Hand-over from sales, after visiting a maker of flexible circuits.

Their sputtered copper peels where the polyimide film carries organic dirt. They need a roll-to-roll vacuum plasma cleaner ahead of the coater. With their sister plants and two other customers, plan on 20 machines a year.

**Film.** 500 mm wide, up to 0.125 mm thick, on cores of 76.2 mm bore that project 10 mm past the film. Trial rolls are as narrow as 100 mm. Full rolls are 300 mm across and weigh 50 kg. Tension is 20 to 80 N. Edges arrive wandering 10 mm each way and must be rewound within 1 mm.

**Process.** 2.5 m/min, with at least 60 s in the plasma. Recipes use up to 8 kW at 30 to 80 Pa, in oxygen, argon, nitrogen or mixtures. The machine must reach 10 Pa within 10 minutes of closing. Nothing beside the film may pass 70 °C. Operators want to watch both rolls and the glow. Opening any door or cover must stop plasma, gas and drives.

**Site.** The bay is 3.0 m wide and 3.3 m deep, including any cooling unit, under services at 2.7 m. Nothing may swing more than 1.3 m into the front aisle. The floor takes 5 t in all.

**Supplies.** 380 V three-phase with neutral and earth; gases at 2 bar on 1/4 inch face-seal unions; air at 5 bar in 6 mm tube; exhaust on a KF40 flange. Works' cooling water is plentiful but gritty.

**Money.** Our cost should stay under €180,000 a machine.

**Our side.** We build vacuum equipment: plate and sheet work, welding and machining. Two fitters assemble each machine by hand, and the hall crane lifts 3 t. There is no budget for moulds or casting patterns.

# The design

**What the brief sets**

- Film in plasma: 2.5 m/min × 1 min = 2.5 m.
- Spindle torque: 80 N × 0.15 m = 12 N m.
- Air pressure: 0.101 MPa on every wall, while the rollers must stay parallel.

**Design decisions**

1. **A minute of plasma: upright plates, not a drum.** A drum wrapped over 270° needs 2.5 / (0.75 π) = 1.06 m diameter. With two 300 mm rolls beside it, that fills 1.66 m before any guide roller. I fold the film between five electrodes, each 815 mm high, 550 mm wide and 16 mm thick, at 100 mm pitch. Four gaps give 3.26 m. Three would give 2.45 m, or 59 s, and miss the target. The chamber is 1675 × 1260 × 835 mm inside.

2. **Rollers that stay parallel: one ribbed rear plate.** Rollers hung between the chamber's walls would have to be aligned inside the box. Instead, a removable base plate carries the whole web path, which is built in the open. A bare 25 mm plate, simply supported, would bow about 6 mm under vacuum. Plain plate stiff enough for 0.1 mm would be nearly 100 mm thick and weigh 1.9 t, too much of the crane's 3 t. So the 25 mm plate gets three upright ribs, 30 × 280 mm, and a cross rib. Six 60 mm stays carry open supports for the fixed rollers' front ends.

3. **A door that fits the aisle: two doors.** One door across the chamber would be 1.8 m wide and break the 1.3 m limit. Two doors, 1010 and 690 mm wide, close on a 40 mm flange with a centre post. The post stands right of centre, so all electrodes face the wider opening. The left door carries 0.94 × 1.14 m × 101 kPa = 108 kN. At 50 mm thick in aluminium 6061 it sags about 0.4 mm, as a simply supported plate over its opening. It weighs 165 kg; steel would weigh 480 kg. Hinge slots let the pins float 1.5 mm, so the door settles on its seal. The 8 mm FKM cord in a 6.2 mm groove is squeezed 22%. Four viewports face the two rolls and the electrodes.

4. **Rolls that load from the front: overhung spindles.** A far bearing would have to come off at each roll change. The 56 mm arbor is 17-4PH steel. A 50 kg roll acts 433 mm from the bearing's relief: 490 N × 433 mm / 11,800 mm³ = 18 MPa. Both bearings sit in air behind a magnetic-fluid seal. Three rubber rings, squeezed by a nut with a hook spanner, grip the core. The first lies at the core stop, so it also reaches narrow cores, and every film's rear edge runs in the same place.

5. **Speed, tension and edge.** The first 100 mm turn roller meters the film. Its front end runs in a bearing in the support plate, because an overhung roller would droop against its neighbours. Each drive gives 1.27 × 20 × 0.94 = 23.9 N m. Load cells under two rollers trim the spindles' torque. A swivelling pair of rollers steers the film: 17 mm of actuator stroke at 325 mm turns it 3°, which shifts the film 20 mm over its 380 mm length.

6. **Water in live plates.** Works' water would clog the 6 mm passages, so a closed chiller loop feeds the plates 15 l/min. The generator's full 10 kW warms it 10,000 / (0.25 × 4186) = 9.6 K. Each aluminium plate hangs on two stems that carry its water through PEEK bushes; one of them also carries the current. A nut clamps each bush against the stem's collar, so its pull bypasses the weld. Every plate has a flow switch, and a drip tray with a leak sensor lies under the joints.

7. **Gas and pressure.** Four lines of 1 slm meet in a mixer inside an extracted box, because oxygen is among them. Eight jets blow into the gaps, one on each side of the film. All four lines deliver 6.8 Pa m³/s. A 1200 m³/h pump set would hold that at 20 Pa, so a throttle raises the pressure to the recipe's.

8. **Cost and crane decide the structure.** Only the chamber and its base plate are stainless 304L, welded from cut plate with 15 mm walls and outside ribs. The frame is painted S235 tube. A stainless frame would add cost and no function. Roof and top front rail come off, so the closed chamber is lowered straight on to its legs.

**Making, at 20 a year**

- Frame: saw, drill, weld and powder coat. Tapped tubes get walls of one screw diameter.
- Panels: laser cut, fold and powder coat. Their cut edges are broken 0.3 mm by hand first.
- Chamber and base plate: cut, weld, stress relieve, then mill seal faces and seats, so that welding cannot distort them.
- Doors, hinges, latches: milled. Shafts and axles: turned, with ground journals.
- Electrodes: routed and gun drilled; stems and plugs are welded in before polishing.
- Bought: pump set, generator, chiller, throttle, angle valves, gas valves and flow controllers, servo drives, fluid seals, bearings, load cells and controls.

**Assembly**

1. Weld and coat the frame; fit its feet.
2. Build the drive cartridges at the press and leak test them.
3. Fit drives, electrodes, rollers and guide to the base plate; bolt it to the chamber and drive the dowels last.
4. Lower both on to two tapered pins and bolt them down.
5. Slide in the generator; add trays, water, gas, pump line and the bench-wired mounting plate.
6. Fit rear panels, front skin and control column; lay the cables; then fit the roof.
7. Hang the doors, fit covers and floor pans, connect the chiller, and prove the interlocks.

**Check against the brief**

| Target | Verdict |
|---|---|
| 500 mm film, 76.2 mm cores | Met: 550 mm electrodes, 560 mm rollers, 75.5 mm chucks |
| 100 mm rolls | Missed for 80 N on a 300 mm roll: one ring grips them, and holds 35 / 3 = 11.7 N m against 12; a shorter first sleeve, made up for by a longer next one, must bring the second ring into their 120 mm cores. They also load the rollers off centre, which is to be tested |
| 300 mm, 50 kg rolls | Room met, 52 mm clear of the wall; 50 kg is too much to lift on by hand, so loading is missed until a lifting trolley with a roll cradle is added. It must hold the roll's middle 1092 mm above the floor and carry it 470 mm in past the front; how it does so without tipping is to be worked out and tried |
| 20 to 80 N | Torque met, 23.9 against 12 N m; control at 20 N to be tested |
| 2.5 m/min, 60 s | Met: 3.0 m/min available; 78 s at 2.5 |
| 8 kW; three gases | Met: 10 kW, four lines |
| 30 to 80 Pa | To be tested |
| 10 Pa in 10 minutes | To be tested; 49 s at the pump's full speed, which it lacks near atmosphere |
| 70 °C | To be tested; inner plates estimated at 52 °C |
| 10 mm wander, 1 mm rewind | Shift met, 20 mm by geometry; film clearance through the full swing and accuracy to be tested |
| View of rolls and glow | Lines of sight met; there is no lamp inside, so how well the rolls show by the glow alone is to be tested |
| Stop on opening | Provided by door and cover switches; to be tested |
| Bay and height | Met: 2.67 × 2.94 m with chiller, 2.37 m high, against 3.0 × 3.3 m and 2.7 m |
| 1.3 m swing | Met: about 1.1 m |
| 5 t floor | Met by estimate: 3.9 t dry with chiller and one roll; weigh the first machine |
| Supplies | Power, gas, air and exhaust met, by a five-core cord, 1/4 inch face-seal unions, a 6 mm tube union and a KF40 flange; works' water missed: it reaches pump and condenser unstrained, so a back-flushed strainer must go in ahead of both, its mesh to be set by their makers' limits, and its size, place and flushing drain still to be worked out; the gas box also needs an extraction line, which the brief does not list: can the site provide one? |
| 3 t crane | Chamber with web path estimated at 2.45 t; to be weighed |
| €180,000 | Not costed; served by the painted frame, cut-plate chamber and absence of moulds; parts, bought units and labour must be added up before release |
| 20 a year, two fitters each | Not shown; the fitting hours per machine have to be worked out |

Trade-offs, accepted unless noted:

- Renewing the base seal means removing roof, pump, pump line and trays and drawing back the web path. Its lifting eyes stand 1.98 m up, under services at 2.7 m; the gear to lift it on site is still open and must be settled before release.
- Ordinary stops are given on the screen. The control column's middle 22 mm hole holds a latching mushroom in the safety loop, like the one at the rear: with a plain red button there, the nearest emergency stop would be behind the machine.
- The polycarbonate guard creeps under its screws, so they are only nipped up. They could then work loose over live bars, which I don't accept: metal sleeves in widened holes must take the clamping force, and aren't in the model yet.

The model that follows does not yet show the roll trolley, the works' water strainer, the changed chuck sleeves or the guard's metal sleeves. We will not release it until it has them all.

design.py (build123d, millimetres) builds the pieces and their assembly, and ends with product, the parts list, where each made piece names the folder of its shop programs. Its other words: bodies: what moves as one, the first standing still; joins: how the copies of a body hold; joints: a tree, each at 0 in the pose drawn; stops: copies that meet at the end of a range; loops: pins that close a linkage; couples: gears, screws, belts and cables; springs: their two ends; order: each copy with the way it comes from, and how far; show: about six seconds of the product at work; along: threaded on before the wire is fixed; beside: lies by the product; bends: pressed aside as the other moves; yearly: how many are made in a year; spec: the ratings, loads, sizes and flows of such a product; drives: what moves each axis; tools: tool points with their payload; harnesses: wires and cables with their ends, holds and runs, cut to length. Part 1 of 9:

FILE: design.py
import math
from collections import namedtuple

from build123d import *


def grid(xs, ys):
    return [(x, y) for x in xs for y in ys]


def pair(half):
    return (-half, half)


def row(count, pitch):
    return [(k - (count - 1) / 2) * pitch for k in range(count)]


def circle(across, count, start=0):
    turns = [math.radians(start + 360 * k / count) for k in range(count)]
    return [(across / 2 * math.cos(a), across / 2 * math.sin(a)) for a in turns]


# ---- Directions: x from the cabinet's left side, y from its front, z from the floor
UP, DOWN, LEFT, RIGHT, FRONT, REAR = (0, 0, 1), (0, 0, -1), (-1, 0, 0), (1, 0, 0), (0, -1, 0), (0, 1, 0)
ON, UNDER = (Align.CENTER, Align.CENTER, Align.MIN), (Align.CENTER, Align.CENTER, Align.MAX)
SIDES = (-1, 1)

# ---- Materials and finishes
S235, DC01, DX51D, C45 = "mild steel S235", "steel DC01", "galvanised steel DX51D", "steel C45"
SS304, SS304L, SS316L = "stainless steel 304", "stainless steel 304L", "stainless steel 316L"
AL6061, AL6063, AL5052, FKM = "aluminium 6061-T6", "aluminium 6063-T6", "aluminium 5052-H32", "rubber FKM"
WHITE, GREY, BLUE = "#fbfbfb paint", "#dcdde0 paint", "#99d6ff paint"
DOOR_GREY, DARK_STEEL, HARD_ANODISED = "#a9a9a7 anodised", "#5c5c5a blackened steel", "#77756f anodised"

# ---- Standard parts
CLEAR = {3: 3.4, 4: 4.5, 5: 5.5, 6: 6.6, 8: 9, 10: 11, 12: 13.5}  # clearance holes
COUNTERBORE = {8: 14.5, 10: 17.5}
PITCH = {3: 0.5, 4: 0.7, 5: 0.8, 6: 1, 8: 1.25, 10: 1.5, 12: 1.75, 16: 2, 36: 4}
CAP_HEAD = {3: (5.5, 2.5), 4: (7, 3), 5: (8.5, 4), 6: (10, 5), 8: (13, 6), 10: (16, 8), 12: (18, 10)}  # ISO 4762 head and key
BEARING = {6004: (20, 42, 12, 27), 6206: (30, 62, 16, 40.2), 6009: (45, 75, 16, 54.6), 6010: (50, 80, 16, 59.6)}  # bore, outside, width, inner ring
E_CLIP = {10: (8, 16, 1), 16: (12, 23, 1.3)}  # DIN 6799, by its pin: groove, outside, thickness
G18, G12 = (9.73, 0.907), (20.96, 1.814)  # ISO 228 pipe threads G1/8 and G1/2
PRESS, SLIP, GRIP, K5 = 0.04, 0.05, 0.02, 0.01  # on a diameter: interference, play, what a seat lacks to grip a dowel or an outer ring, and what a bearing journal has over
SHEET, BEND_R = 1.5, 1.5  # the panels' cut edges are to be broken 0.3 by hand before the powder coat

# ---- Cabinet
WIDTH, DEPTH, SILL_Z, ROOF_Z = 2650, 1800, 105, 2045
COLUMN_X, COLUMN_R = 2240, 40  # seam between front skin and control column; the column's round corner
CH_X, CH_Z = 1142.5, 1230  # middle of the chamber
ROOF_T = 2
FRAME_TOP = ROOF_Z - ROOF_T
SKIN_H, SKIN_Z = FRAME_TOP - SILL_Z, (FRAME_TOP + SILL_Z) / 2
SKIN_RETURN = 25
STRIP_L, STRIP_H, STRIP_T, STRIP_R = 1170, 125, 3, 120

# ---- Frame
POST, SLIM, TUBE_WALL, HEAD_H = 60, 40, 3, 120  # tubes 60 x 60, 60 x 40 and 40 x 40; side top rails 120 x 60
RAIL_WALL, REAR_POST_WALL = 6, 5  # tapped members have walls of one screw diameter
STUD_PLATE, STUD_HOLE = (30, 50, 2), 8.5  # between skin and frame
BAY_Y0, BAY_Y1 = SHEET + STUD_PLATE[2] + SLIM, DEPTH - POST  # the sides' clear span
FRONT_Y = BAY_Y0 - SLIM / 2  # middle of the front frame
BAY_L, BAY_Y = BAY_Y1 - BAY_Y0, (BAY_Y0 + BAY_Y1) / 2
TUCK = 3  # the front frame stands in from the skins' edges
DIVIDE_X = 2225  # posts between the chamber bay and the electrical bay
LONG_BAY, SHORT_BAY = (POST, DIVIDE_X - POST / 2), (DIVIDE_X + POST / 2, WIDTH - POST)
CORNER_X, CORNER_T = WIDTH - 35, 25  # a 40 x 25 post inside the round corner
BEAM_W, BEAM_H, BEAM_WALL = 100, 160, 5
BEAM_TOP = SILL_Z + BEAM_H
FOOT_X, FOOT_Y, FOOT_D, FOOT_STUD, FOOT_H = 95, 125, 125, 36, 300
BOSS_D, BOSS_HOLE, BOSS_BORE, BOSS_THREAD = 60, 60.2, 38, 50
LEG, LEG_VENT, LEG_U, LEG_YS = 80, 6, 502.5, (FOOT_Y, 730)  # chamber legs
PAD_L, PAD_W, PAD_T, PAD_BOLTS = 160, 90, 15, 120  # leg caps and chamber feet
LOCATOR, LOCATOR_U, LOCATOR_HOLE = (16, 35), 30, 17  # two tapered pins lead the hanging chamber on to its screw holes
PUMP_DECK_Y, PUMP_DECK_T = (1160, 1700), 8
ROOF_RIB_XS, ROOF_RIB_SHORT, RAIL_PLAY = (750, 1500), 8, 2  # the roof with its ribs and the top front rail lift off for the crane; play at their ends
ROOF_STUD_IN, ROOF_STUD_YS, ROOF_STUD_L, ROOF_STUD_HOLE = 40, pair(700), HEAD_H + 15, 12  # the roof's studs pass through the side top rails
CLEAT, CLEAT_SCREW, CLEAT_KEY_HOLE = (50, 28, 10), 34, 16  # on the front posts, under the top rail's ends
ELECTRIC_RAIL_X, ELECTRIC_RAIL_ZS = DIVIDE_X + (POST - SLIM) / 2, (480, 1850)
GAS_RAIL_X, GAS_RAIL_ZS = 45, (700, 1400)
TRAY_Y, TRAY_Z, TRAY_W, TRAY_H = 1065, ELECTRIC_RAIL_ZS[1] + SLIM / 2, 160, 40  # cable trays on the upper rails and on the cross beams
TRAY_L, TRAY_GAP = ELECTRIC_RAIL_X + SLIM / 2 - CH_X, 1  # each run is two like lengths that meet behind the chamber's middle
SPLICE, SPLICE_SCREWS = (180, 28, 3), (15, 75)  # a tapped plate on each side joins them; its screws from the joint
LADDER_XS, LADDER_Y = [CH_X + u for u in pair(790)], TRAY_Y + TRAY_W / 2  # two cable ladders link the trays; the drive units draw out between them
LADDER_W, LADDER_TONGUE, LADDER_DEEP, LADDER_T = 100, 76, 25, 3
TIE_SLOT, TRAY_TIES, TRAY_PITCH, TRAY_LANES = (25, 7), [550 + u for u in row(5, 225)], 22, 6  # a lane lies between two slots; its ties from the joint
LADDER_TIES, LADDER_PITCH, LADDER_LANES = row(8, 200), 17, 4
RAIL_TAP_YS = (300, 750, 1200, 1600)
STUD_ZS = (300, 820, 1340, 1900)  # weld studs behind the skins
FRONT_RAIL_ZS = (SILL_Z + TUCK + POST / 2, FRAME_TOP - TUCK - POST / 2)
COLUMN_RAIL_ZS = (*FRONT_RAIL_ZS, 780, 1400)
SKIN_STUD_XS, COLUMN_STUD_XS = (520, 1130, 1740), (2280, 2560)
PANEL_PLAY, PANEL_LAP, LAP_SCREW, LAP_HOLE = 3, 29, 18, 7  # pans and fixed panels lap on to the frame, so its openings may stray; the screws from their edges
PAN_H, PAN_L = 40, DEPTH - 2 * FOOT_Y - BEAM_W  # pans close the floor between the beams
PAN_XS = {"Left": (POST, CH_X - LEG_U - BEAM_W / 2), "Middle": [CH_X + u for u in pair(LEG_U - BEAM_W / 2)], "Right": (CH_X + LEG_U + BEAM_W / 2, WIDTH - POST)}
PAN_SCREW_XS = {which: (left + 120, right - 120) for which, (left, right) in PAN_XS.items()}

# ---- Covers
COVER_TUBE = 20  # frames the side covers from behind
COVER_DEEP, COVER_GAP = SHEET + COVER_TUBE, 3
SIDE_COVER_Z = (SILL_Z + POST + COVER_GAP, FRAME_TOP - HEAD_H - COVER_GAP)
SIDE_COVER_W, SIDE_COVER_H = BAY_L - 2 * COVER_GAP, SIDE_COVER_Z[1] - SIDE_COVER_Z[0]
SIDE_PINS, REAR_PINS = pair(600), pair(350)  # pins under the covers
PIN_IN, PIN_HOLE = SHEET + COVER_TUBE / 2, 10
LOCK_Z, LOCK_IN, LOCK_D = 1587, 45, 22
SIDE_LOCKS = grid(pair(BAY_L / 2 - LOCK_IN), [LOCK_Z - sum(SIDE_COVER_Z) / 2])
STRIKE_L, STRIKE_W, STRIKE_T = 50, 25, 4
SERVICE_Z, STUB_XS = (SILL_Z + POST + PANEL_PLAY, 500), (690, 1795)  # three panels between short posts; the middle one comes off for the pump
MAINS_ZS = (SERVICE_Z[0], SKIN_Z - PANEL_PLAY / 2), (SKIN_Z + PANEL_PLAY / 2, FRAME_TOP - POST - PANEL_PLAY)  # two fixed panels behind the electrical bay
SERVICE_W, MAINS_W, BACK_Y = LONG_BAY[1] - LONG_BAY[0], SHORT_BAY[1] - SHORT_BAY[0], DEPTH + SHEET
PANEL_DEEP, SERVICE_SCREW_ZS, MAINS_SCREW_ZS = 45, (210, 460), (330, 910, 1240, 1820)
SERVICE_BAYS = zip([LONG_BAY[0]] + [x + POST / 2 for x in STUB_XS], [x - POST / 2 for x in STUB_XS] + [LONG_BAY[1]])
FIXED_PANELS = {**{name: (bay, SERVICE_Z, SERVICE_SCREW_ZS) for name, bay in zip(("Gas panel", "Pump panel", "Water panel"), SERVICE_BAYS)},
                "Mains panel": (SHORT_BAY, MAINS_ZS[0], MAINS_SCREW_ZS[:2]), "Switch panel": (SHORT_BAY, MAINS_ZS[1], MAINS_SCREW_ZS[2:])}
REAR_COVER_Z = (SERVICE_Z[1] + COVER_GAP, FRAME_TOP - POST - COVER_GAP)
REAR_COVER_W, REAR_COVER_H = (SERVICE_W - 3 * COVER_GAP) / 2, REAR_COVER_Z[1] - REAR_COVER_Z[0]
REAR_COVER_XS = [sum(LONG_BAY) / 2 + u for u in row(2, REAR_COVER_W + COVER_GAP)]
REAR_LOCKS = grid(REAR_PINS, [REAR_COVER_H / 2 + COVER_GAP - LOCK_IN])
LUG_T, LUG_IN, LUG_DROP, LUG_EARTH, COVER_EARTH = 6, 24, 36, (35, 5), 110  # a lug under each head rail holds the cover's switch and earth wire
SWITCH_NECK, SWITCH_DEEP = (10, 1), 54  # thread and body of a panel switch

# ---- Controls on the column
HMI_X, HMI_Z, HMI_W, HMI_H = 2420, 1726, 314, 248
HMI_CUT, HMI_SCREEN = (294, 226), (256, 154)
HMI_DEEP, HMI_GAP, BUTTON_DEEP = 55, 1.2, 52
HMI_CLAMPS = grid(pair(100), pair((HMI_CUT[1] - 1) / 2))
BUTTON_Z, BUTTON_PITCH, BUTTON_HOLE = 1511, 116, 22.3  # IEC 60947-5-1 mounting hole
TOWER_X, TOWER_Y, TOWER_D, TOWER_POLE, TOWER_TIER = 2515, 90, 60, 92, 76
TOWER_SCREWS = circle(60, 3, 90)

# ---- Chamber; u and v are measured right and up from its middle
# Under full vacuum it bears 85 MPa at most, half of the yield of 304L; its welds are good for 100,000 pump-downs.
CH_W, CH_H, CH_D, WALL = 1675, 1260, 835, 15  # inside sizes and wall
FACE_Y = 5  # the doors' seal face, just behind the skin
BASE_Y = FACE_Y + CH_D  # the base plate's vacuum face
FLANGE_W, FLANGE_H, FLANGE_T = 1960, 1440, 40
RIM_W, RIM_T = 65, 30  # bars of the rear flange
WALL_Y, WALL_L = FACE_Y + FLANGE_T, CH_D - FLANGE_T - RIM_T
RIB_T, RIB_H, RIB_TOE = 20, 70, 40
RIB_EYE, RIB_EYE_IN = 25, 150  # for lifting shackles
ROOF_RIBS, SIDE_RIBS = (4, 2 * LEG_U / 3), (3, 315)  # count and pitch
POST_RIB_H, POST_RIB_T, POST_RIB_PITCH = 80, 30, 140  # the post bears both doors and gives 0.6 under vacuum
SEAT_Z = CH_Z - CH_H / 2 - WALL - RIB_H - PAD_T
RIM_BOLT_OUT, RIM_BOLTS_U, RIM_BOLTS_V = 45, (6, 310), (4, 340)  # M12
RIM_DOWEL, RIM_DOWEL_US, RIM_DOWEL_VS = 12, row(3, 430), pair(230)  # they pass the air's load on the walls to the base plate
CORD, CORD_DEEP = 8, 6.2  # FKM cord, squeezed 22% when metal meets metal

# ---- Doors
DOOR_U, DOOR_H, DOOR_T = 902.5, 1210, 50  # outer edges, height, thickness
POST_U, POST_GAP = 160, 105  # middle of the centre post, and what shows of it
DOOR_LAP, DOOR_SEAL_IN = 65, 35  # the opening and the seal, from the door's edge
DOOR_Y = FACE_Y - DOOR_T
DOOR_W = {side: DOOR_U - side * POST_U - POST_GAP / 2 for side in SIDES}
DOOR_MID = {side: side * (DOOR_U - DOOR_W[side] / 2) for side in SIDES}
DOORWAY = {side: (DOOR_W[side] - 2 * DOOR_LAP, DOOR_H - 2 * DOOR_LAP, 30) for side in SIDES}
DOOR_SWING = 100
DOVETAIL_D, DOVETAIL_ANGLE, DOVETAIL_ENTRY, DOOR_EDGE = 14, 60, 15, 2  # seal groove at its floor, and the cutter's way in
SPINDLE_U, SPINDLE_V = 635, -138  # a viewport looks at each roll
VIEWPORTS = {-1: [(-SPINDLE_U, SPINDLE_V), (-178, 350), (-178, -230)], 1: [(SPINDLE_U, SPINDLE_V)]}
VIEW_D, VIEW_CONE, VIEW_RING, VIEW_RING_T = 62, 106, 152, 15
VIEW_EDGE, VIEW_MOUTH, VIEW_LAND = 5, 15, 2  # the ring's round rim and mouth, and the land at its bore
VIEW_BOLTS, VIEW_TAP, VIEW_SINK = circle(116, 4, 45), (5, 11), (9.5, 23)  # vented screws hold the smooth ring from inside: their blind threads, and their counterbores in the door
VIEW_SPIGOT, VIEW_GROOVE = 12, (143, 130, 3.8)  # the ring's spigot; a 130 x 5 ring seals round the screws
PANE_D, PANE_T, PANE_PAD, PANE_GROOVE, PANE_GAP = 90, 12, 1, (83, 70, 3.6), 0.3  # only its pad and its seal touch the glass
PANE_BORE, PANE_SEAT = PANE_D + 1, VIEW_SPIGOT + PANE_GAP + PANE_T + PANE_PAD  # its seat in the door, across and deep
HINGE_VS, HINGE_OFF, HINGE_RISE = (-430, 95, 430), 27, 47  # heights; the pin from the door's edge and from the seal face
HINGE_BASE, HINGE_H, HINGE_FOOT, HINGE_PIN = (-39, 21), 95, 22, 16
KNUCKLE_H, KNUCKLE_R, WASHER_T, LEAF_H, LEAF_T, LEAF_NECK, LEAF_END = 43, 15, 2, 72, 14, 24, 66
HINGE_SLOT, HINGE_FLOAT, HINGE_BUSH = HINGE_PIN + 0.15, 1.5, 20  # slots let the pin float, so that the door settles flat on its seal
LEAF_FACE, LEAF_SINK = DOOR_T - HINGE_RISE, 8
HINGE_BOLTS, LEAF_BOLTS = [(-27, -35), (-27, 35), (10, 0)], [(50, -23), (50, 0), (50, 23)]
LEAF_TAIL, LEAF_HEEL, STOP_X, STOP_PAD = -36, -16, -6, (32, 16, 4)  # the open door's tail meets a pad 31 under the pin
STOP_POCKET = (32, 46, 6.5)  # length, width and corner of the well that the tail swings into
LATCH_PIVOT, LATCH_ROLLER, LATCH_ROLLER_D = (-88, 35), (-30, -6), 16  # from the post's middle and the door's face
LATCH_SWING = 16
LATCH_BASE, LATCH_BASE_H, LATCH_FLOOR, LATCH_WALL, LATCH_PIN, CHEEK_R = (-128, -75), 80, 6, 28, 10, 12
LEVER_W, GRIP_W, GRIP_UNDER, LEVER_END, FORK_GAP, ROLLER_PIN = 40, 28, 26, -240, 22, 8
LATCH_BOLTS, KEEPER_BOLTS = [(x, y) for x in (-120, -103) for y in (-33.5, 33.5)], [(-22, -48), (-22, 48)]
KEEPER_X, KEEPER_H, KEEPER_FOOT, KEEPER_R, BUTTRESS_X = (-41, -3), 130, 20, 6, -18
HOOK_W, HOOK_TIP, HOOK_ROOT = FORK_GAP - 4, LATCH_ROLLER[0] - 3.5, -20
HOOK_CREST, HOOK_RAMP = 47, 18  # a push of 120 N on the door runs the roller down this ramp
CUTTER_R = 8.5  # inside corners of hinges and latches
LATCH_SPRING_X, LATCH_SPRING_L, LATCH_SPRING_Z, LATCH_SPRING_YS = -125, 35, 16, (-10, 10)
LATCH_SPRING_D, LATCH_WIRE, LATCH_COILS, LATCH_SPRING_FREE, SPRING_SEAT = 16, 2.5, 6.5, 41, 17
SWITCH_U, SWITCH_V, SWITCH_SCREWS = 33, 548, (-11, 11)  # door switches on the post
LEAD_HOLES = (12.5, 18)  # behind each switch, and up to the edge
MAGNET_HOLE, MAGNET_IN, SWITCH_LEAD = 10.1, 16, 24  # magnet and lead hole, from the seal face
EARTH_PLUNGER, PLUNGER_IN = (8, 16), 14  # earths the shut door on the bare flange, outside the seal on the hinge side
PLUNGER_AT = {side: (side * (DOOR_W[side] / 2 - PLUNGER_IN), 0) for side in SIDES}

# ---- Base plate, which closes the chamber's rear and carries the web path
BASE_W, BASE_H, BASE_T = CH_W + 2 * RIM_W, CH_H + 2 * RIM_W, 25
AIR_Y = BASE_Y + BASE_T  # its outer face
BASE_SEAL, BASE_GROOVE = (CH_W + 40, CH_H + 40, 40), 10
DOWEL_HOLE, SHAFT_HOLE, INLET_HOLE, ROD_HOLE = 12.5, 80, 26, 24  # a dowel may stand 0.25 off; a drive shaft's collar passes its hole; the inlet is a baseplate hole for a 25.4 bolt
BASE_BOLTS = [(u, side * (CH_H / 2 + RIM_BOLT_OUT)) for u in row(*RIM_BOLTS_U) for side in SIDES] + grid(pair(CH_W / 2 + RIM_BOLT_OUT), row(*RIM_BOLTS_V))
BASE_DOWELS = grid(RIM_DOWEL_US, pair(CH_H / 2 + RIM_BOLT_OUT)) + [(u, v) for v in RIM_DOWEL_VS for u in pair(CH_W / 2 + RIM_BOLT_OUT)]
# The ribs hold the plate to 0.1 under vacuum, and each roller stays parallel to the next within 0.16 mrad: 0.08 across the web.
SPINE_US, SPINE_T, SPINE_H, SPINE_L, SPINE_TOE, SPINE_RUN = (-510, 110, 400), 30, 280, CH_H + 40, 60, 110  # upright ribs
HORN_VS, HORN_EYE, HORN_REACH = (720, 780), 26, 60  # the outer two reach forward over the rim, to lifting eyes above the deck's centre of gravity
LIVE_W = SPINE_US[1] - SPINE_US[0] - SPINE_T  # the bay that holds the electrodes' stems
BRACE_VS, BRACE_H, BRACE_END = (-300, 0, 300), 100, 850  # level ribs
CROSS_RIB_V = 355  # a rib of full height carries the speed roller to the upright ones; the drip tray's floor is its fellow below
PUMP_PORT, VENT_PORT, SIGNAL_PORTS, GAS_PORT = (-120, 470), (600, -450), grid(pair(610), [140]), (-570, -380)
GAUGE_PORTS, STUB_L = [(-660, 400), (-620, 500), (-580, 400)], 125
KF = {16: (30, 17.2, 20, 16), 40: (55, 41.2, 44.5, 40)}  # ISO 2861: outside, recess, tube, bore
ISO_K = (130, 102, 108, 100)  # ISO 1609 DN100: outside, recess, tube, bore
RING_WEB, ISO_NECK, CLAW_GROOVE = 3.9, 30, (125, 115)

# ---- Web path: every roller and electrode stands behind a doorway, clear of the post
WEB_Y, WEB_W, WEB_T = 470, 500, 0.125
FACE_L, ROLLER_WALL, CAP_L, CAP_LIP, VENT_D = 560, 5, 30, 4, 4
SHRINK, CAP_GRIP, CAP_PULLER = 0.09, 0.01, (5, 12)  # caps and hubs go into a warmed tube, which tightens a cap's bearing seat; threads that draw the cap
TURN_D, GUIDE_D = 100, 80
TURN_V, GUIDE_V, TENSION_V, LEAD_IN_V, LAY_V = 475, 460, 170, 280, 130
FESTOON_U, FESTOON = -200, row(5, TURN_D)  # middle of the electrodes, and their places from it
ELECTRODE_US = [FESTOON_U + u for u in FESTOON]
TENSION_US = (ELECTRODE_US[0] - (TURN_D + GUIDE_D) / 2, 340)
GUIDE_US = (TENSION_US[1] + GUIDE_D, 720)
TURN_ROLLERS = [(u, TURN_V * (-1) ** k) for k, u in enumerate(ELECTRODE_US)]  # the first one is driven
GUIDE_ROLLERS = [(TENSION_US[0] - GUIDE_D, LEAD_IN_V), (GUIDE_US[1], LAY_V)]
TENSION_ROLLERS = grid(TENSION_US, [TENSION_V])
DRIVE_AXES = {"unwind": (-SPINDLE_U, SPINDLE_V), "rewind": (SPINDLE_U, SPINDLE_V), "speed roller": TURN_ROLLERS[0]}
SUPPORT_Y, SUPPORT_T, SUPPORT_BAR = 150, 20, 50  # three front supports: inner face, thickness, width of their bars
STAY_D, STAYS = 60, [(ELECTRODE_US[1], TURN_V), (ELECTRODE_US[-1], -TURN_V), (-680, 220), (450, 220), (-680, 330), (640, 220)]
STAY_STUD, STAY_STUD_L, STAY_VENT_Z = 22, 15, 10  # M22 x 1.5; seven turns engage, as the hole must stay blind
STAY_SPIGOT, STAY_NOSE, STAY_NOSE_L = 16, 12, 35  # two spigots in reamed holes locate each support
STAY_FLATS, TIE_YS, LEAD_OFF = (55, 25, 45), (270, 500, 730), STAY_D / 2 + 2.5  # spanner flats: across, length, from the end; sensor leads are tied along two stays
AXLE_D, AXLE_SOCKET, AXLE_SEAT, AXLE_LEAD, CHEEK_SEAT = 25, 19, 8, 3.5, 4  # a chamfer leads the axle's free end into its seat
JOURNAL_D, ROLLER_FLOAT = BEARING[6004][0] - 0.01, 0.3  # g5: the inner rings stand still, and slide as the warm tube grows
AXLE_JOURNAL = (FACE_L / 2 - CAP_LIP - BEARING[6004][2] - ROLLER_FLOAT / 2, FACE_L / 2 - CAP_LIP + 1)
CELL_D, CELL_L, CELL_FLANGE, CELL_BOLTS = 46, 30, 80, circle(64, 3, 90)
CELL_SOCKET, AXLE_FLOAT = 12, 0.8  # end float keeps an axle from pressing on its load cells or its support
CORE_BORE, CORE_D, CORE_L = 76.2, 92, 520  # 3 inch roll core
ROLL_D = {"unwind": 300, "rewind": 130}

# ---- Drive units, along their axis from the base plate's outer face
HOUSING_FLANGE, HOUSING_FLANGE_T, HOUSING_D, HOUSING_L, HOUSING_SPIGOT = 175, 18, 120, 180, 100
HOUSING_BOLTS, LANTERN_BOLTS, SERVO_BOLTS = circle(150, 6, 30), circle(106, 4, 45), circle(70, 4, 45)
SEAL_D, SEAL_Z, SEAL_RING_ZS, SEAL_GROOVE = 85, (-5, 35), (10, 30), (80.3, 4)  # two 80 x 3 rings seal and grip the cartridge
HOUSING_GROOVE, HOUSING_BORE, LANTERN_WINDOW = (125, 112, 3.8), 69, (24, 256)  # the groove takes a 112 x 5 ring
MAIN_BEARINGS, MAIN_BEARING_ZS = (6010, 6009), (38, HOUSING_L - BEARING[6009][2])  # k5 journals and H7 seats; the front one passes clear over the rear journal
SEAL_LEAD = (1.2, 2.5)  # a taper leads the seal on to its land: on the diameter, and long
LANTERN_RECESS, SPIGOT_RELIEF = (92, 3), 0.4  # the housing's spigot centres the lantern, and ends short of the recess's floor
LANTERN_Z = HOUSING_L - LANTERN_RECESS[1]
MAIN_FLOAT = 0.3  # the front outer ring's play to the housing's shoulder, and to the rim of the seal
ARBOR_D, COLLAR_D, COLLAR_L, NOSE_THREAD, NOSE_PITCH, TAIL_D = 56, 78, 20, 35, 1.5, 19
FINE_PITCH, THREAD_RELIEF, GRIND_RELIEF = 1.5, (2.5, 3), (0.6, 2)  # a relief's depth on the diameter, and its width
KEY, KEY_DEEP, KEY_IN = (20, 6), 3.5, 13  # DIN 6885
STACK_L, SLEEVE_D, CHUCK_NUT_L, CORE_STOP_T = 530, 75.5, 35, 10
GRIP_RING_FREE, GRIP_RING_L = 21, 20  # squeezed to this length a ring fills the core's bore
COLLAR_Z = WEB_Y + CORE_L / 2 + CORE_STOP_T - AIR_Y
NOSE_Z = COLLAR_Z - CORE_STOP_T - STACK_L
CHUCK_TURNS, CHUCK_NUT_D, FLUTE_Z = 2, 74, 8
NOSE_END = NOSE_Z - CHUCK_NUT_L - CHUCK_TURNS * NOSE_PITCH
OUTBOARD_Z, OUTBOARD_L, OUTBOARD_SEAT, OUTBOARD_BOSS = SUPPORT_Y - AIR_Y, 13, 14, 64  # the speed roller's 6004 in the support plate: shoulder and length of its k5 journal, depth of its H7 seat, and the eye round it
SLEEVE_L, DRIVE_PIN, DRIVE_PIN_R, DRIVE_PIN_HOLE, HUB_L = (STACK_L - 3 * GRIP_RING_L) / 4, 6, 33.5, 6.2, 40
COUPLING_Z, COUPLING_L, TAIL_END, GEARBOX_Z, GEARBOX_L, SERVO_L = 200, 69, 226, 280, 98, 136
COUPLING_SCREWS = ((TAIL_D, 13), (16, COUPLING_L - 13))  # bore and place
SERVO_PLUGS, SERVO_PLUG_TOP = (-75, -111), 39  # power with brake, encoder
GEAR_RATIO, GEAR_EFFICIENCY, SERVO_TORQUE = 20, 0.94, 1.27
TORQUE_LIMIT = 45  # set in the drives: what the coupling bears for a moment

# ---- Edge guide: a frame with two rollers that swivels about the middle of the entering web
# A jam at the drives' limit pulls with 980 N: 160 MPa in the pin, and 9.6 kN on bearings that take 11.2.
PIVOT_U = GUIDE_US[0] - GUIDE_D / 2
SWIVEL_V, SWIVEL_T, CHEEK_IN, CHEEK_T = 512, 20, FACE_L / 2 + 6, 12  # underside of its plate; the cheeks' inner faces
SWIVEL_SPAN, CHEEK_BOLT_XS = (-35, 385), (10, 190, 370)  # from the pivot
SWIVEL_LAND, PUSH_SLOT, ARM_BORE, ARM_FOOT = 31, (44, 8.1), 56, 20
ARM_V, ARM_H, ARM_W, ARM_FOOT_W, ARM_BOLTS = 540, 60, 84, 145, grid(pair(60), pair(18))
SWIVEL_RING = (39, BEARING[6206][0] + 0.1)  # washer and spacer
PUSH_U, PUSH_V, PUSH_Y, PUSH_STROKE = 705, 555, 725, 17
ACTUATOR_L, ROD_NOSE, ACTUATOR_BOLTS = 226, 12, circle(76, 4, 45)
EDGE_SENSOR, SENSOR_OUT, FORK, FORK_BACK = (GUIDE_US[1] + GUIDE_D / 2, 340), 75, (52, 24, 80), 20
SENSOR_POST_L, SENSOR_POST_T, SENSOR_FOOT, SENSOR_FOOT_HOLE, SENSOR_SCREWS, SENSOR_SET = 102, 4, 32, 21, pair(16), 10  # slots set the fork 5 each way across the web

# ---- Electrodes
ELECTRODE_H, ELECTRODE_W, ELECTRODE_T = 815, 550, 16
STEM_V, STEM_D, STEM_L, STEM_THREAD, WATERWAY = 180, 16, 172, 29, 8
HEADER_D, HEADER_X, PASS_D, PASS_VS, OVERRUN = 7, 225, 6, row(4, 220), 6  # upright water headers at rear and front, the level passes between them, and how far a drilling runs past the last one it meets
STEM_LAND, STEM_TAPER = (20, 40, 135), 5.5  # the thread passes clear through the seal, which a 20 degree taper opens on to the land
WELD_STUB, STUB_EAR, STUB_STEP = (15, 20), (20, 6.5), 0.5  # a round stub of the plate's own metal takes the stem's butt weld; the ear that it is milled from, and what stays of it
STEM_COLLAR, SLEEVE_PLAY = (25, 6), 0.5  # the nut draws this collar against the bush, so that none of its pull passes through the weld
ELECTRODE_EDGE, STEM_SOCKET, PLUG_SOCKET, STANDOFF_HOLE, STANDOFF_EYE = 1.5, (10, 3), (9, 12), 8.1, 10.5
STANDOFF_L = WEB_Y - ELECTRODE_W / 2 - SUPPORT_Y
STEM_GAP = BASE_Y - WEB_Y - ELECTRODE_W / 2
STEM_SLEEVE, BUSH_NOSE = (40, 26, STEM_GAP - STUB_STEP - SLEEVE_PLAY), (25.6, 15)  # an unloaded alumina tube from electrode to base plate, and what centres it
BUSH_D, BUSH_HOLE, BUSH_FLANGE_T, BUSH_NECK, BUSH_BOLTS = 30, 30.2, 14, 26, circle(56, 2, 90)
BUSH_RECESS, BUSH_GROOVE, BUSH_LIP = (38, 2.3), (23.8, 9, 12.4), (17, 4)  # for a 30 x 3 ring in the base plate and a 20 x 2.5 ring on the stem; the nut bears on the lip
BUS_BARS, BUS_T, STEM_NUT_T, BUS_OFFSET = ("Short bus bar", "Long bus bar"), 3, 8, 55
SPARGER_D, SPARGER_WALL, SPARGER_Y, SPARGER_END, SPARGER_R, SPARGER_JET = 12.7, 1.2, 172, ELECTRODE_US[-1], 40, 1.5
SPARGER_PATH = [(0, -10, 0), (0, SPARGER_Y - BASE_Y, 0), (SPARGER_END - GAS_PORT[0], SPARGER_Y - BASE_Y, 0)]
SPARGER_JETS = [(FESTOON_U + u - GAS_PORT[0], SPARGER_Y - BASE_Y + SPARGER_D / 2, 0) for u in row(8, TURN_D / 2)]

# ---- Pump and vacuum line
PUMP_L, PUMP_W, PUMP_H, PUMP_Y = 800, 400, 920, 1380
SKID_Z, STAGE_FLANGE, STAGE_COVER = (60, 120), 165, 60
PUMP_STAGES = ((290, (-190, 260), (300, 220), -1), (700, (-270, 30), (360, 240), 1))  # screw pump and booster: axis height, ends, section, the motor's side
PUMP_MOTOR = (190, 260)
SCREEN_IN, SCREEN_SLOT, SCREEN_BAR = 6, 9, 2  # keeps a broken web out of the pump port
PUMP_Z = BEAM_TOP + PUMP_DECK_T
PUMP_PLUGS, PLUG_L = [(-120, 240), (-72, 240)], 25  # water in, water out
PORT_UNITS = {"Pirani gauge": (16, 28, 33, 85), "Capacitance gauge": (16, 30, 55, 115), "Vacuum switch": (16, 28, 36, 80),
              "Signal feedthrough": (40, 20, 46, 47), "Vent filter": (40, 20, 50, 90)}  # KF size, neck, head, height
PUMP_STRAPS, STRAP_HOLES, STRAP_T = pair(200), (35, 95), 4
VALVE_ARM, VENT_ARM, CLAW_H, CLAW_OFF = 108, 65, 21, 7.5
PORT_FACE_Y = PUMP_Y - VALVE_ARM - RING_WEB
EXHAUST_RISE, EXHAUST_OUT, EXHAUST_BEND, EXHAUST_HOLE = 150, PUMP_L / 2 + 40, 130, 58
EXHAUST_X, EXHAUST_Z, EXHAUST_REACH = CH_X + EXHAUST_OUT + RING_WEB + EXHAUST_BEND, PUMP_Z + EXHAUST_RISE, DEPTH + 30 - PUMP_Y

# ---- Throttle: a bought butterfly that holds the working pressure at any gas flow; its shaft lies along x
THROTTLE_FACE, THROTTLE_D, THROTTLE_H, THROTTLE_BOSS = 70, 126, 50, 36  # middle to each flange's face; the body, and its boss for the shaft
THROTTLE_DRIVE, THROTTLE_BOX = (95, 195), (90, 80)  # motor and controller: ends along the shaft, section
THROTTLE_Z = CH_Z + PUMP_PORT[1] - VALVE_ARM - RING_WEB - THROTTLE_FACE
BELLOWS_L = THROTTLE_Z - THROTTLE_FACE - 2 * RING_WEB - PUMP_Z - PUMP_H  # 250 long when free
VANE_D, VANE_T, VANE_SHAFT, VANE_SHAFT_ENDS = ISO_K[3] - 0.6, 3, 12, (-58, 130)

# ---- Bought angle valves, opened by air and shut by a spring; heights run from the bottom port's face
Valve = namedtuple("Valve", "name port arm body high poppet stroke piston")
ISOLATION = Valve("Isolation", ISO_K, VALVE_ARM, body=143, high=351, poppet=116, stroke=30, piston=100)
VENT = Valve("Vent", KF[40], VENT_ARM, body=64, high=211, poppet=48, stroke=12, piston=50)
VALVES, PILOT_BAR = (ISOLATION, VENT), 5
VALVE_WALL, VALVE_FLOOR, VALVE_HEADROOM, BONNET_T = 2.5, 3, 8, 8
POPPET_T, VALVE_STEM, STEM_GUIDE = 8, 12, 40  # the shut stem reaches this far into the actuator
AIR_BOSS, AIR_PORT, VALVE_SWITCH = (10, 6), 5, (14, 12, 30)  # the M5 port on top; the position switch on the actuator's side

# ---- Generator, gas, air and water
SHELF_XS, SHELF_W, SHELF_H, SHELF_T = (30, 730), 508, 30, 5  # the generator's deck runs from the left sill in between the left legs
GENERATOR, GENERATOR_BOLTS, GENERATOR_SCREWS, GENERATOR_HANDLE = (440, 600, 177), 466, (170, 270), (200, 35, 110)  # the handles' place, reach and height
GENERATOR_X, GENERATOR_Y, GENERATOR_Z = SHELF_XS[1] - GENERATOR[1] / 2, sum(LEG_YS) / 2, BEAM_TOP + SHELF_T
BULKHEAD = (-28, 23.7)  # its two ends, from the panel
BULKHEAD_THREAD = (BULKHEAD[0], 18.9)  # on both sides of the hexagon
HOSE_SEAT, UNION_STOP = 8, -3  # the bore of the collar on which a 12 mm hose seats; where it stands in a push-in union
LOOM_GROMMET, HOSE_GROMMET, EXTRACT_GROMMET = (30, 23, 32.5), (20, 13, 22.5), (EXHAUST_HOLE, 51, 65)  # hole, bore and lips
GAS_VALVE, MFC, GAS_AXIS, MIXER_W, MIXER_L, MIXER_BORE = (57, 72), (124, 128), 12.7, 25, 320, 5  # length and height
GAS_LEAD_U, GAS_LEAD_Z = 215, 120  # holes for pilot air and signal leads
OUTLET_L, GAS_HEAD, PILOT_PORT, PILOT_SOCKET = 75, 34, 60, 8  # a valve with two weld stubs; the valves' air heads, and their ports' height and depth
GAS_UNION, UNION_PITCH, UNION_GLAND, UNION_GASKET, UNION_BORE = 14.29, 1.411, 43, 0.7, 4.6  # 1/4 face seal, 9/16-18
UNION_L, GAS_SOCKET, GAS_TUBE = UNION_GLAND + UNION_GASKET, (6.4, 6), (6.35, 0.9, 20)  # weld socket; tube, wall and bend
GAS_INLET_XS, AIR_INLET_X, WATER_XS = [200, 245, 290, 335], 390, [1890, 1980]
TUBE_UNION, TUBE_PORTS = 20, [(2140, EXHAUST_Z), (2070, EXHAUST_Z), (2105, 330)]  # M20 x 1.5 bulkheads: the pump's water in and out, and the drip tray's drain
GAS_BOX, GAS_BOX_Y, GAS_BOX_Z = (500, 780, 155), sum(RAIL_TAP_YS[2:]) / 2, sum(GAS_RAIL_ZS) / 2
GAS_BOX_X = GAS_RAIL_X + SLIM / 2  # the base plate draws back past its lid with 17 to spare
GAS_PLATE, GAS_PLATE_V, GAS_POST, GAS_POSTS = (420, 480, 3), -10, (7.1, 16), grid(pair(175), (-230, 210))  # on self-clinching standoffs
LID_PLAY, LID_LAP, LID_SCREW_IN, LID_SCREW_VS, CLINCH_HOLE = 0.3, 20, 10, pair(250), 6.4
GAS_DEEP = GAS_POST[1] + GAS_PLATE[2] + GAS_AXIS  # the gas path, from the box's back
GASES, GAS_STICKS, GAS_VALVE_V = ("Oxygen", "Argon", "Nitrogen", "Spare gas"), row(4, 90), -156
MFC_V = GAS_VALVE_V + GAS_VALVE[0] / 2 + UNION_L + MFC[0] / 2
OUTLET_V = MFC_V + MFC[0] / 2 + UNION_L + OUTLET_L / 2
MIXER_V = OUTLET_V + OUTLET_L / 2 - GAS_SOCKET[1] + MIXER_W / 2
FINAL_U, PILOT_DEEP = GAS_SOCKET[1] - (MIXER_L + GAS_VALVE[0]) / 2, GAS_DEEP - GAS_AXIS + PILOT_PORT
PROCESS_START, PROCESS_Y, FEEDTHROUGH_L = (GAS_BOX_X + GAS_DEEP, GAS_BOX_Y + FINAL_U - GAS_VALVE[0] / 2 - UNION_L, GAS_BOX_Z + MIXER_V), 995, 60
EXTRACT_TUBE, EXTRACT_IN, EXTRACT_U, DRAUGHT_U, DRAUGHT_H = (50.8, 2, 100), 75, -35, -130, 50  # the box's extract duct, and the switch that proves its draught
EXTRACT_RISE, EXTRACT_Y, EXTRACT_Z, EXTRACT_END = 200, 1685, 330, DEPTH + 60
GAS_VALVE_BOLTS, MFC_BOLTS, MIXER_BOLTS = [(9, -9), (-9, 9)], [(9, -34.5), (-9, 34.5)], [(-90, 7), (90, -7)]  # MFC foot: 69 x 18
REGULATOR_X, PILOT_X, AIR_BOLTS = 450, 570, [(0, -24), (0, 24)]
REGULATOR_W, ISLAND_W, ISLAND_H, PILOTS, TUBE_STOP = 48, 165, 56, row(7, 19), 4
AIR_AXIS, AIR_SOCKET, ELBOW_ARM = 40, 12, 20  # the air's path inside the panel; the depth of its push-in ports
MANIFOLD, MANIFOLD_BOLT_U, MANIFOLD_FEED = (520, 36), 240, -150
BRANCH_W, BRANCH_H, BRANCH_STOP, BRANCH_LEAD = 22, 45, 29, 26  # a flow switch in each electrode's return: body, height, the tube's stop and the leads
MANIFOLD_EAR, MANIFOLD_END, GALLERY, GALLERY_L, GALLERY_PLUG = 5, MANIFOLD_BOLT_U - 10, 10.5, 445, (12, 1.5, 12)  # the plug's thread, pitch and depth
PROBE_U, PROBE_H, PROBE_TAP = -50, 14, (4, 9)  # a temperature probe on the supply manifold, a cut-out on the return
GUARD_W, GUARD_H, GUARD_T, GUARD_TUBE, GUARD_BOLTS = LIVE_W - 5, 556, 3, 9, grid(pair(MANIFOLD_BOLT_U), [0])
LEAD_GLAND, LEAD_VS, LEAD_OUT = 20, pair(60), 40  # M20 glands for the generator's leads, and their distance from the base plate

DRIP_V, DRIP_T, DRIP_FALL = -420, 15, 75  # a tray under all water joints of the base plate; its floor is set to fall 1 in 75 to the rear and to the right
DRIP_END_V, DRIP_H, DRIP_END_T, DRIP_PLAY = DRIP_V - 10, 80, 5, 0.2
DRIP_L = SPINE_H - DRIP_END_T
DRAIN_AT, LEAK_AT, LEAK_THREAD = (LIVE_W / 2 - 30, DRIP_L - 30), (LIVE_W / 2 - 70, DRIP_L - 30), (12, 1)  # drain and sensor lie in the lowest corner
WEIR, WEIR_SLIT, WEIR_Z = (10, 8, 20), 1.5, 2  # a slotted pin in the drain: a leak of 40 ml/min backs up over the sensor, and the tray then runs dry through the slit
LINE_UNIT_L, LINE_UNIT_H, PIPE_THREAD_L = 65, 55, 12  # strainer and flow switch on the water bulkheads

# ---- Electrical bay
PLATE_W, PLATE_H, PLATE_T, PLATE_RIM = 1400, 1410, 2.5, 20
PLATE_X, PLATE_Y, PLATE_Z = SHORT_BAY[0], (RAIL_TAP_YS[0] + RAIL_TAP_YS[-1]) / 2, sum(ELECTRIC_RAIL_ZS) / 2
DIN_L, DIN_VS, RAIL_SCREWS = 1100, (520, 230, -470), (-530, 0, 530)  # EN 60715 rail 35 x 7.5
DUCT_VS, RISER_US, RISER_V, DUCT_SCREWS = (640, 400, 80, -320), pair(DIN_L / 2 + 35), 120, pair(300)  # four level ducts between two upright ones
DUCT_BOLTS = grid(DUCT_SCREWS, DUCT_VS) + grid(RISER_US, [RISER_V + v for v in DUCT_SCREWS])
DUCT_PITCH, DUCT_W, DUCT_MOUTH = 40, 60, (-230, 110)  # of the slots in a wiring duct; its width; where the top one is open to the upper tray's cables
SERVO_DRIVES = grid((234, 314, 394), [-120])  # the two cables of each share a slot of the duct
LID_BEAD, BEAD_H = (54, 56), 0.5  # where a lid catches on its duct
BREAKERS, POLE, COMB = ("Main breaker", "Generator breaker", "Branch breaker", "Control breaker"), 17.8, (14, 16)  # a comb busbar joins their lower terminals: its height and depth
UNIT_SIZES = {**dict.fromkeys(BREAKERS, (3 * POLE, 85, 68, 45, 44)), "Contactor": (45, 85, 97, 51, 68),
              "Power supply": (85, 125, 128, 110, 115), "Circuit protector": (36, 90, 98, 70, 80), "Safety relay": (22.5, 100, 115, 80, 95), "PLC": (110, 100, 69.5, 60, 55),
              "Digital module": (70, 100, 69.5, 60, 55), "Analogue module": (45, 100, 69.5, 60, 55), "Brake relay": (22.5, 90, 75, 50, 60),
              "Tension amplifier": (45, 100, 110, 80, 95), "Stepper driver": (35, 110, 80, 90, 70),
              "Terminal strip": (408, 47.7, 42, 33.4, 31.5), "Signal strip": (405.6, 47.7, 42, 33.4, 31.5), "Short signal strip": (187.2, 47.7, 42, 33.4, 31.5),
              "Distributor": (99.2, 64, 56, 20, 50), "End stop": (9.5, 45, 28, 30, 20), "Servo drive": (40, 144, 170)}  # width, height, depth, nose, shoulder
ISOLATOR_BODY, FAN_DEEP = (70, 84, 80), 105
STOP_Z, ISOLATOR_Z, GLAND_Z, GLAND_D, FAN_ZS, FAN_CUT = 1300, 1480, 290, 40, (600, 1780), 177
EARTH_BAR, EARTH_BAR_AT, EARTH_BAR_BOLTS, EARTH_TAPS = (170, 20, 10), (450, -600), pair(75), row(5, 24)
EARTH_X, COLUMN_EARTH_Z, DECK_EARTH_V, EARTH_FLANGE = 2330, 600, -470, 2
BOARD, BOARD_CORNER, BOARD_AT = (150, 90, 1.6), 3, (-80, -120)  # interlock board
BOARD_POST, BOARD_HOLE, BOARD_HOLES = (4.2, 25), 3.2, grid(row(3, 69), pair(38))  # on self-clinching standoffs
BOARD_INPUTS, BOARD_MOUTH = {"vacuum": -48, "flow": -20, "heat": 20, "draught": 48}, (43, 4)  # terminals along its upper edge; a wire's place, from the middle and over the board
BOARD_OUTPUTS = {"supply": -48, "generator": -20, "gas": 20, "status": 46}  # along its lower edge

# ---- Terminals of the units on the plate: pitch, then the upper and the lower rows, each from the plate outward
TIERS, MOUTH_W, MOUTH_DEEP, RAIL_H = (12, 23, 34, 45), 7, 8, 7.5
STRIP_WAYS = {"Terminal strip": (40, 10.2), "Signal strip": (78, 5.2), "Short signal strip": (36, 5.2)}
POTENTIALS = "24F 24F spare GND GND GND GND GND 24C 24C POWER_COIL SAFE SAFE 24S 24S spare".split()  # the distributor's blocks, from the front; like ones are bridged
TERMINALS = {**dict.fromkeys(BREAKERS, (POLE, "1 3 5", "2 4 6")),
             "Contactor": (11, "1 3 5", "2 4 6 | | A1 A2 21 22"),
             "Power supply": (8, "L N PE", "| P1 P2 M1 M2 M3"),
             "Circuit protector": (7, "", "| IN M | 1 2 3 4"),
             "Safety relay": (5, "| S11 S12 S21 S22 | S33 S34 41 42", "| A1 A2 | 13 23 33 | 14 24 34"),
             "PLC": (5, "I0 I1 I2 I3 I4 I5 I6 I7 I8 I9 I10 I11 I12 I13 | A1 B1 S1", "| A2 B2 S2 | L M Q0 Q1 Q2 Q3 Q4 Q5 Q6 Q7 Q8 Q9"),
             "Digital module": (5, "| I0 I1 I2 I3 I4 I5 I6 I7 | I8 I9 I10 I11 I12 I13 I14 I15", "| L1 M1 Q0 Q1 Q2 Q3 | L2 M2 Q4 Q5 Q6 Q7 Q8 Q9 | Q10 Q11 Q12 Q13 Q14 Q15"),
             "Analogue module": (5, "V1 M1 I1 C1 Q1 S1 | V2 M2 I2 C2 Q2 S2 | V3 M3 I3 C3 S3 | V4 M4 I4 C4 S4", "| | L M"),
             "Tension amplifier": (4.5, "E1 N1 P1 M1 E2 N2 P2 M2 S1 | E3 N3 P3 M3 E4 N4 P4 M4 S3 | T1 C1 T2 C2 S2", "| | L M"),
             "Stepper driver": (4, "| A1 A2 B1 B2 LC L1 L2 S", "| L M | STEP DIR COM"),
             "Brake relay": (5, "| A1 A2 A3 M | FEED", "| 11 21 31 | 12 22 32"),
             "Distributor": (6.2, *(" | ".join(" ".join(f"{side}{k + 1}{tier}" for k in range(len(POTENTIALS))) for tier in "abcd") for side in "TB")),
             "Servo drive": (7, "L1 N PE1 | A2 B2 S2 A1 B1 S1 | | L M EN BK BI", "| | U V W PE2 | B+ B- S"),
             **{strip: (pitch, *(" ".join(f"{side}{k + 1}" for k in range(ways)) for side in "TB")) for strip, (ways, pitch) in STRIP_WAYS.items()}}
ISOLATOR_POLES, ISOLATOR_MOUTHS = row(5, 13), -45  # three poles, and through terminals for N and PE

# ---- Sockets of the bought units
Plug = namedtuple("Plug", "nose high stands wide")  # the socket's nose and its height; how far the plug stands out of it, and its width
PLUGS = {"M8": Plug([8], 9, 30, 11), "M12": Plug([12], 12, 40, 15), "M17": Plug([17], 12, 52, 21), "M23": Plug([23], 14, 64, 28), "D-sub": Plug((19, 11), 6, 34, 18),
         "RJ45": Plug((16, 15), 1, 22, 13), "pluggable": Plug((18, 11), 1, 10, 15), "heavy-duty": Plug((73, 43), 14, 60, 43)}  # IEC 61076-2, IEC 60807, IEC 60603-7
SOCKET_WALL, SOCKET_RECESS = 1.2, 2  # the shell, and the contacts' insert within it
SOCKETS = {  # the plug, then the socket's seat, way and turn
    "Generator": {"mains": ("heavy-duty 4", -110, GENERATOR[1] / 2, 100, REAR, 90), "control": ("M12 12", 90, GENERATOR[1] / 2, 22, REAR),
                  "output 1": ("M23 1", 60, GENERATOR[1] / 2, 126, REAR), "output 2": ("M23 1", 0, GENERATOR[1] / 2, 152, REAR)},
    "Dry pump": {"mains": ("M23 6", PUMP_L / 2, -150, 90, RIGHT), "control": ("M12 8", PUMP_L / 2, -130, 160, RIGHT)},
    "Servo case": {name: (plug, 0, SERVO_PLUG_TOP - PLUGS["M12"].high, z, REAR) for name, plug, z in zip(("power", "encoder"), ("M17 7", "M12 8"), SERVO_PLUGS)},
    "Servo drive": {"encoder": ("M12 8", 12, -UNIT_SIZES["Servo drive"][1] / 2, 17, FRONT)},
    "PLC": {"screen": ("RJ45", DUCT_PITCH, UNIT_SIZES["PLC"][1] / 2, 30, REAR)},
    "Touch panel": {"supply": ("pluggable 5.08 3", -90, 60, -HMI_DEEP, DOWN), "network": ("RJ45", -40, 60, -HMI_DEEP, DOWN)},
    "Tower stem": {"lamps": ("M12 5", 0, 0, -4, DOWN)},
    "Cover switch": {"contacts": ("M12 4", 0, 0, -SWITCH_DEEP, DOWN)},
    **{piece: {name: (plug, 0, 0, PORT_UNITS[piece][3] - PLUGS["M12"].high)}
       for piece, name, plug in (("Pirani gauge", "signal", "M12 5"), ("Capacitance gauge", "signal", "M12 5"), ("Vacuum switch", "contact", "M12 4"))},
    "Signal feedthrough": {"air side": ("M23 26", 0, 0, PORT_UNITS["Signal feedthrough"][3]), "vacuum side": ("M23 26", 0, 0, PORT_UNITS["Signal feedthrough"][1], DOWN)},
    "Actuator case": {"motor": ("M17 8", 0, 0, ACTUATOR_L)},
    "Throttle drive": {"control": ("M12 5", THROTTLE_DRIVE[1], 0, 0, RIGHT)},
    **{f"{valve.name} valve actuator": {"switch": ("M8 3", (valve.body + VALVE_SWITCH[0]) / 2 - 2, 0, valve.high - AIR_BOSS[1])} for valve in VALVES},
    "Flow controller": {"signal": ("D-sub 9", 0, 38, GAS_LEAD_Z - GAS_DEEP + GAS_AXIS - 10, REAR, 90)},
    "Draught switch": {"contact": ("M12 4", 0, 0, DRAUGHT_H)},
    "Flow switch": {"contact": ("M12 4", 0, LINE_UNIT_H - 12, LINE_UNIT_L / 2 + 11)},
    "Pilot valves": {"coils": ("M12 8", 7.5 - ISLAND_W / 2, 0, AIR_AXIS + 10)}}

# ---- What holds the wiring
TIE_HOLE, TIE_IN, TIE_SEAT = 8, 12, 4  # a hole for a tie, and how far from the edge it and the bundle lie
SPINE_R, SPINE_OFF = 25, 8  # cables leave the upright ribs over round shoulders, and pass beside the earth screw's hole
SPINE_TIES, CROSS_RIB_TIES = (-520, -340, -120, 120, 400, 520), [u + TURN_D / 2 for u in FESTOON[:-1]]  # none of them lies in the drip tray
GAS_PLATE_TIES = grid([GAS_PLATE[0] / 2 - TIE_IN], (-180, 40))
TRIM_WALL, TRIM_LEG, TRIM_TOP, FLOOR_STRIP = 1.5, 5.5, 2, (30, TRAY_W - 10, 1.5)  # edge trim and rubber strip, where cables cross a sheet's edge
TRIMS = {"Long tray trim": (1500, SHEET), "Short tray trim": (200, SHEET), "Ladder trim": (LADDER_TONGUE, SHEET + LADDER_T), "Plate trim": (PLATE_W - 20, PLATE_T)}  # length and grip
BRIDGE, BRIDGE_SLOT = (40, 16, 4), (20, 6)  # tie bridges, welded on edge to the frame
LEAD_POST, LEAD_POST_AT, LEAD_POST_TIES = (40, 300, 6), (50, 800), [200 + z for z in row(3, 45)]  # on the left sill, for the generator's cables
MAINS_U, MAINS_TIES, PLATE_TIE_SPAN = 665, (-480, -210, 60), 36  # the supply cord is tied up the plate's rear edge
UPRIGHT_TIES = {"signals": [(-150, -625)], "power": [(120, -615)], "motors": [(RISER_US[1], -530)], "column": [(RISER_US[0] - 20, -530)], "cord": grid([MAINS_U], MAINS_TIES)}  # on the mounting plate
LEVEL_TIES = grid((320, 480), [-640])  # the motors' cables, along its lower edge

# ---- Cables and hoses: kind, diameter, and the colours of the cores
Cable = namedtuple("Cable", "kind d colours", defaults=[()])
PHASES, CORDSET = ("brown", "black", "grey"), ("brown", "white", "blue", "black", "grey")  # HD 308; IEC 60947-5-2
DIN_47100 = ("white", "brown", "green", "yellow", "grey", "pink", "blue", "red")
SUPPLY_CORD, CHILLER_CORD = (Cable(f"5x{size} rubber cable", d, (*PHASES, "blue", "green-yellow")) for size, d in ((10, 24), (2.5, 14)))
GENERATOR_CABLE, PUMP_CABLE = (Cable(f"4x{size} cable", d, (*PHASES, "green-yellow")) for size, d in ((6, 13.4), (2.5, 9.6)))
FAN_CABLE, SCREEN_CABLE = Cable("3x1 cable", 6.3, ("brown", "blue", "green-yellow")), Cable("3x0.75 grey cable", 5.7, ("brown", "white", "green-yellow"))
RF_LEAD = Cable("1x4 screened red silicone cable, 3 kV", 12, ["red"])
MOTOR_CABLE = Cable("6x0.75 screened orange servo cable", 8.1, (*PHASES, "green-yellow", "red", "white"))
STEPPER_CABLE = Cable("7x0.5 screened orange cable", 7.5, DIN_47100)
ENCODER_CABLE, CONTROL_CABLE = Cable("4x0.25 screened twisted-pair green cable", 5.3, DIN_47100), Cable("8x0.34 screened twisted-pair grey cable", 7.2, DIN_47100)
CELL_CABLE, THROTTLE_CABLE = Cable("8x0.25 screened twisted-pair grey cable", 6.8, DIN_47100), Cable("4x0.5 screened twisted-pair grey cable", 6.4, CORDSET)
TENSION_CABLE, BUS_CABLE = Cable("4x0.25 screened twisted-pair grey cable", 5.3, DIN_47100), Cable("2x0.25 screened twisted-pair violet cable", 4.6, DIN_47100)
GAUGE_CABLE, METER_CABLE = Cable("4x0.34 screened grey cable", 5.7, CORDSET), Cable("5x0.34 screened grey cable", 6.1, DIN_47100)
SWITCH_CABLE, WIDE_CABLE = Cable("4x0.34 grey cable", 5.2, CORDSET), Cable("8x0.34 grey cable", 6.5, DIN_47100)
SENSOR_LEAD, DOOR_LEAD, PROBE_LEAD = Cable("3x0.34 grey cable", 4.2, CORDSET), Cable("4x0.25 grey cable", 4.2, CORDSET), Cable("4x0.25 screened PTFE cable", 4, CORDSET)
SYSTEM_CABLES = {count: Cable(f"{count}x0.5 grey cable", d, DIN_47100) for count, d in ((2, 5), (3, 5.1), (4, 5.7), (7, 7.1))}
ARMOURED_LEAD, NETWORK_CABLE = Cable("4x0.34 screened PTFE cable in grey steel hose", 4, CORDSET), Cable("Cat6 green patch cable", 6)
WATER_MAIN, WATER_TUBE = Cable("blue PE water hose 12x9", 12), Cable("white PFA water hose 6x4", 6)
AIR_TUBE, PILOT_TUBE = Cable("blue PU hose 6x4", 6), Cable("blue PU hose 4x2.5", 4)
WIRE_D = {0.75: 2.33, 1: 2.57, 1.5: 2.99, 2.5: 3.66, 4: 4.2, 6: 4.78, 10: 6.11}  # single wires, by their mm2
SIGNAL_AMPS, OVER_Z, FEED_Y = 0.05, 1960, 1165  # what a signal carries; runs under the roof, and behind the base plate's ribs

# ---- Chiller
CHILLER_X, CHILLER_Y, CHILLER_W = 2655, 2575, 490  # its front face, middle and width
CHILLER_L = 900
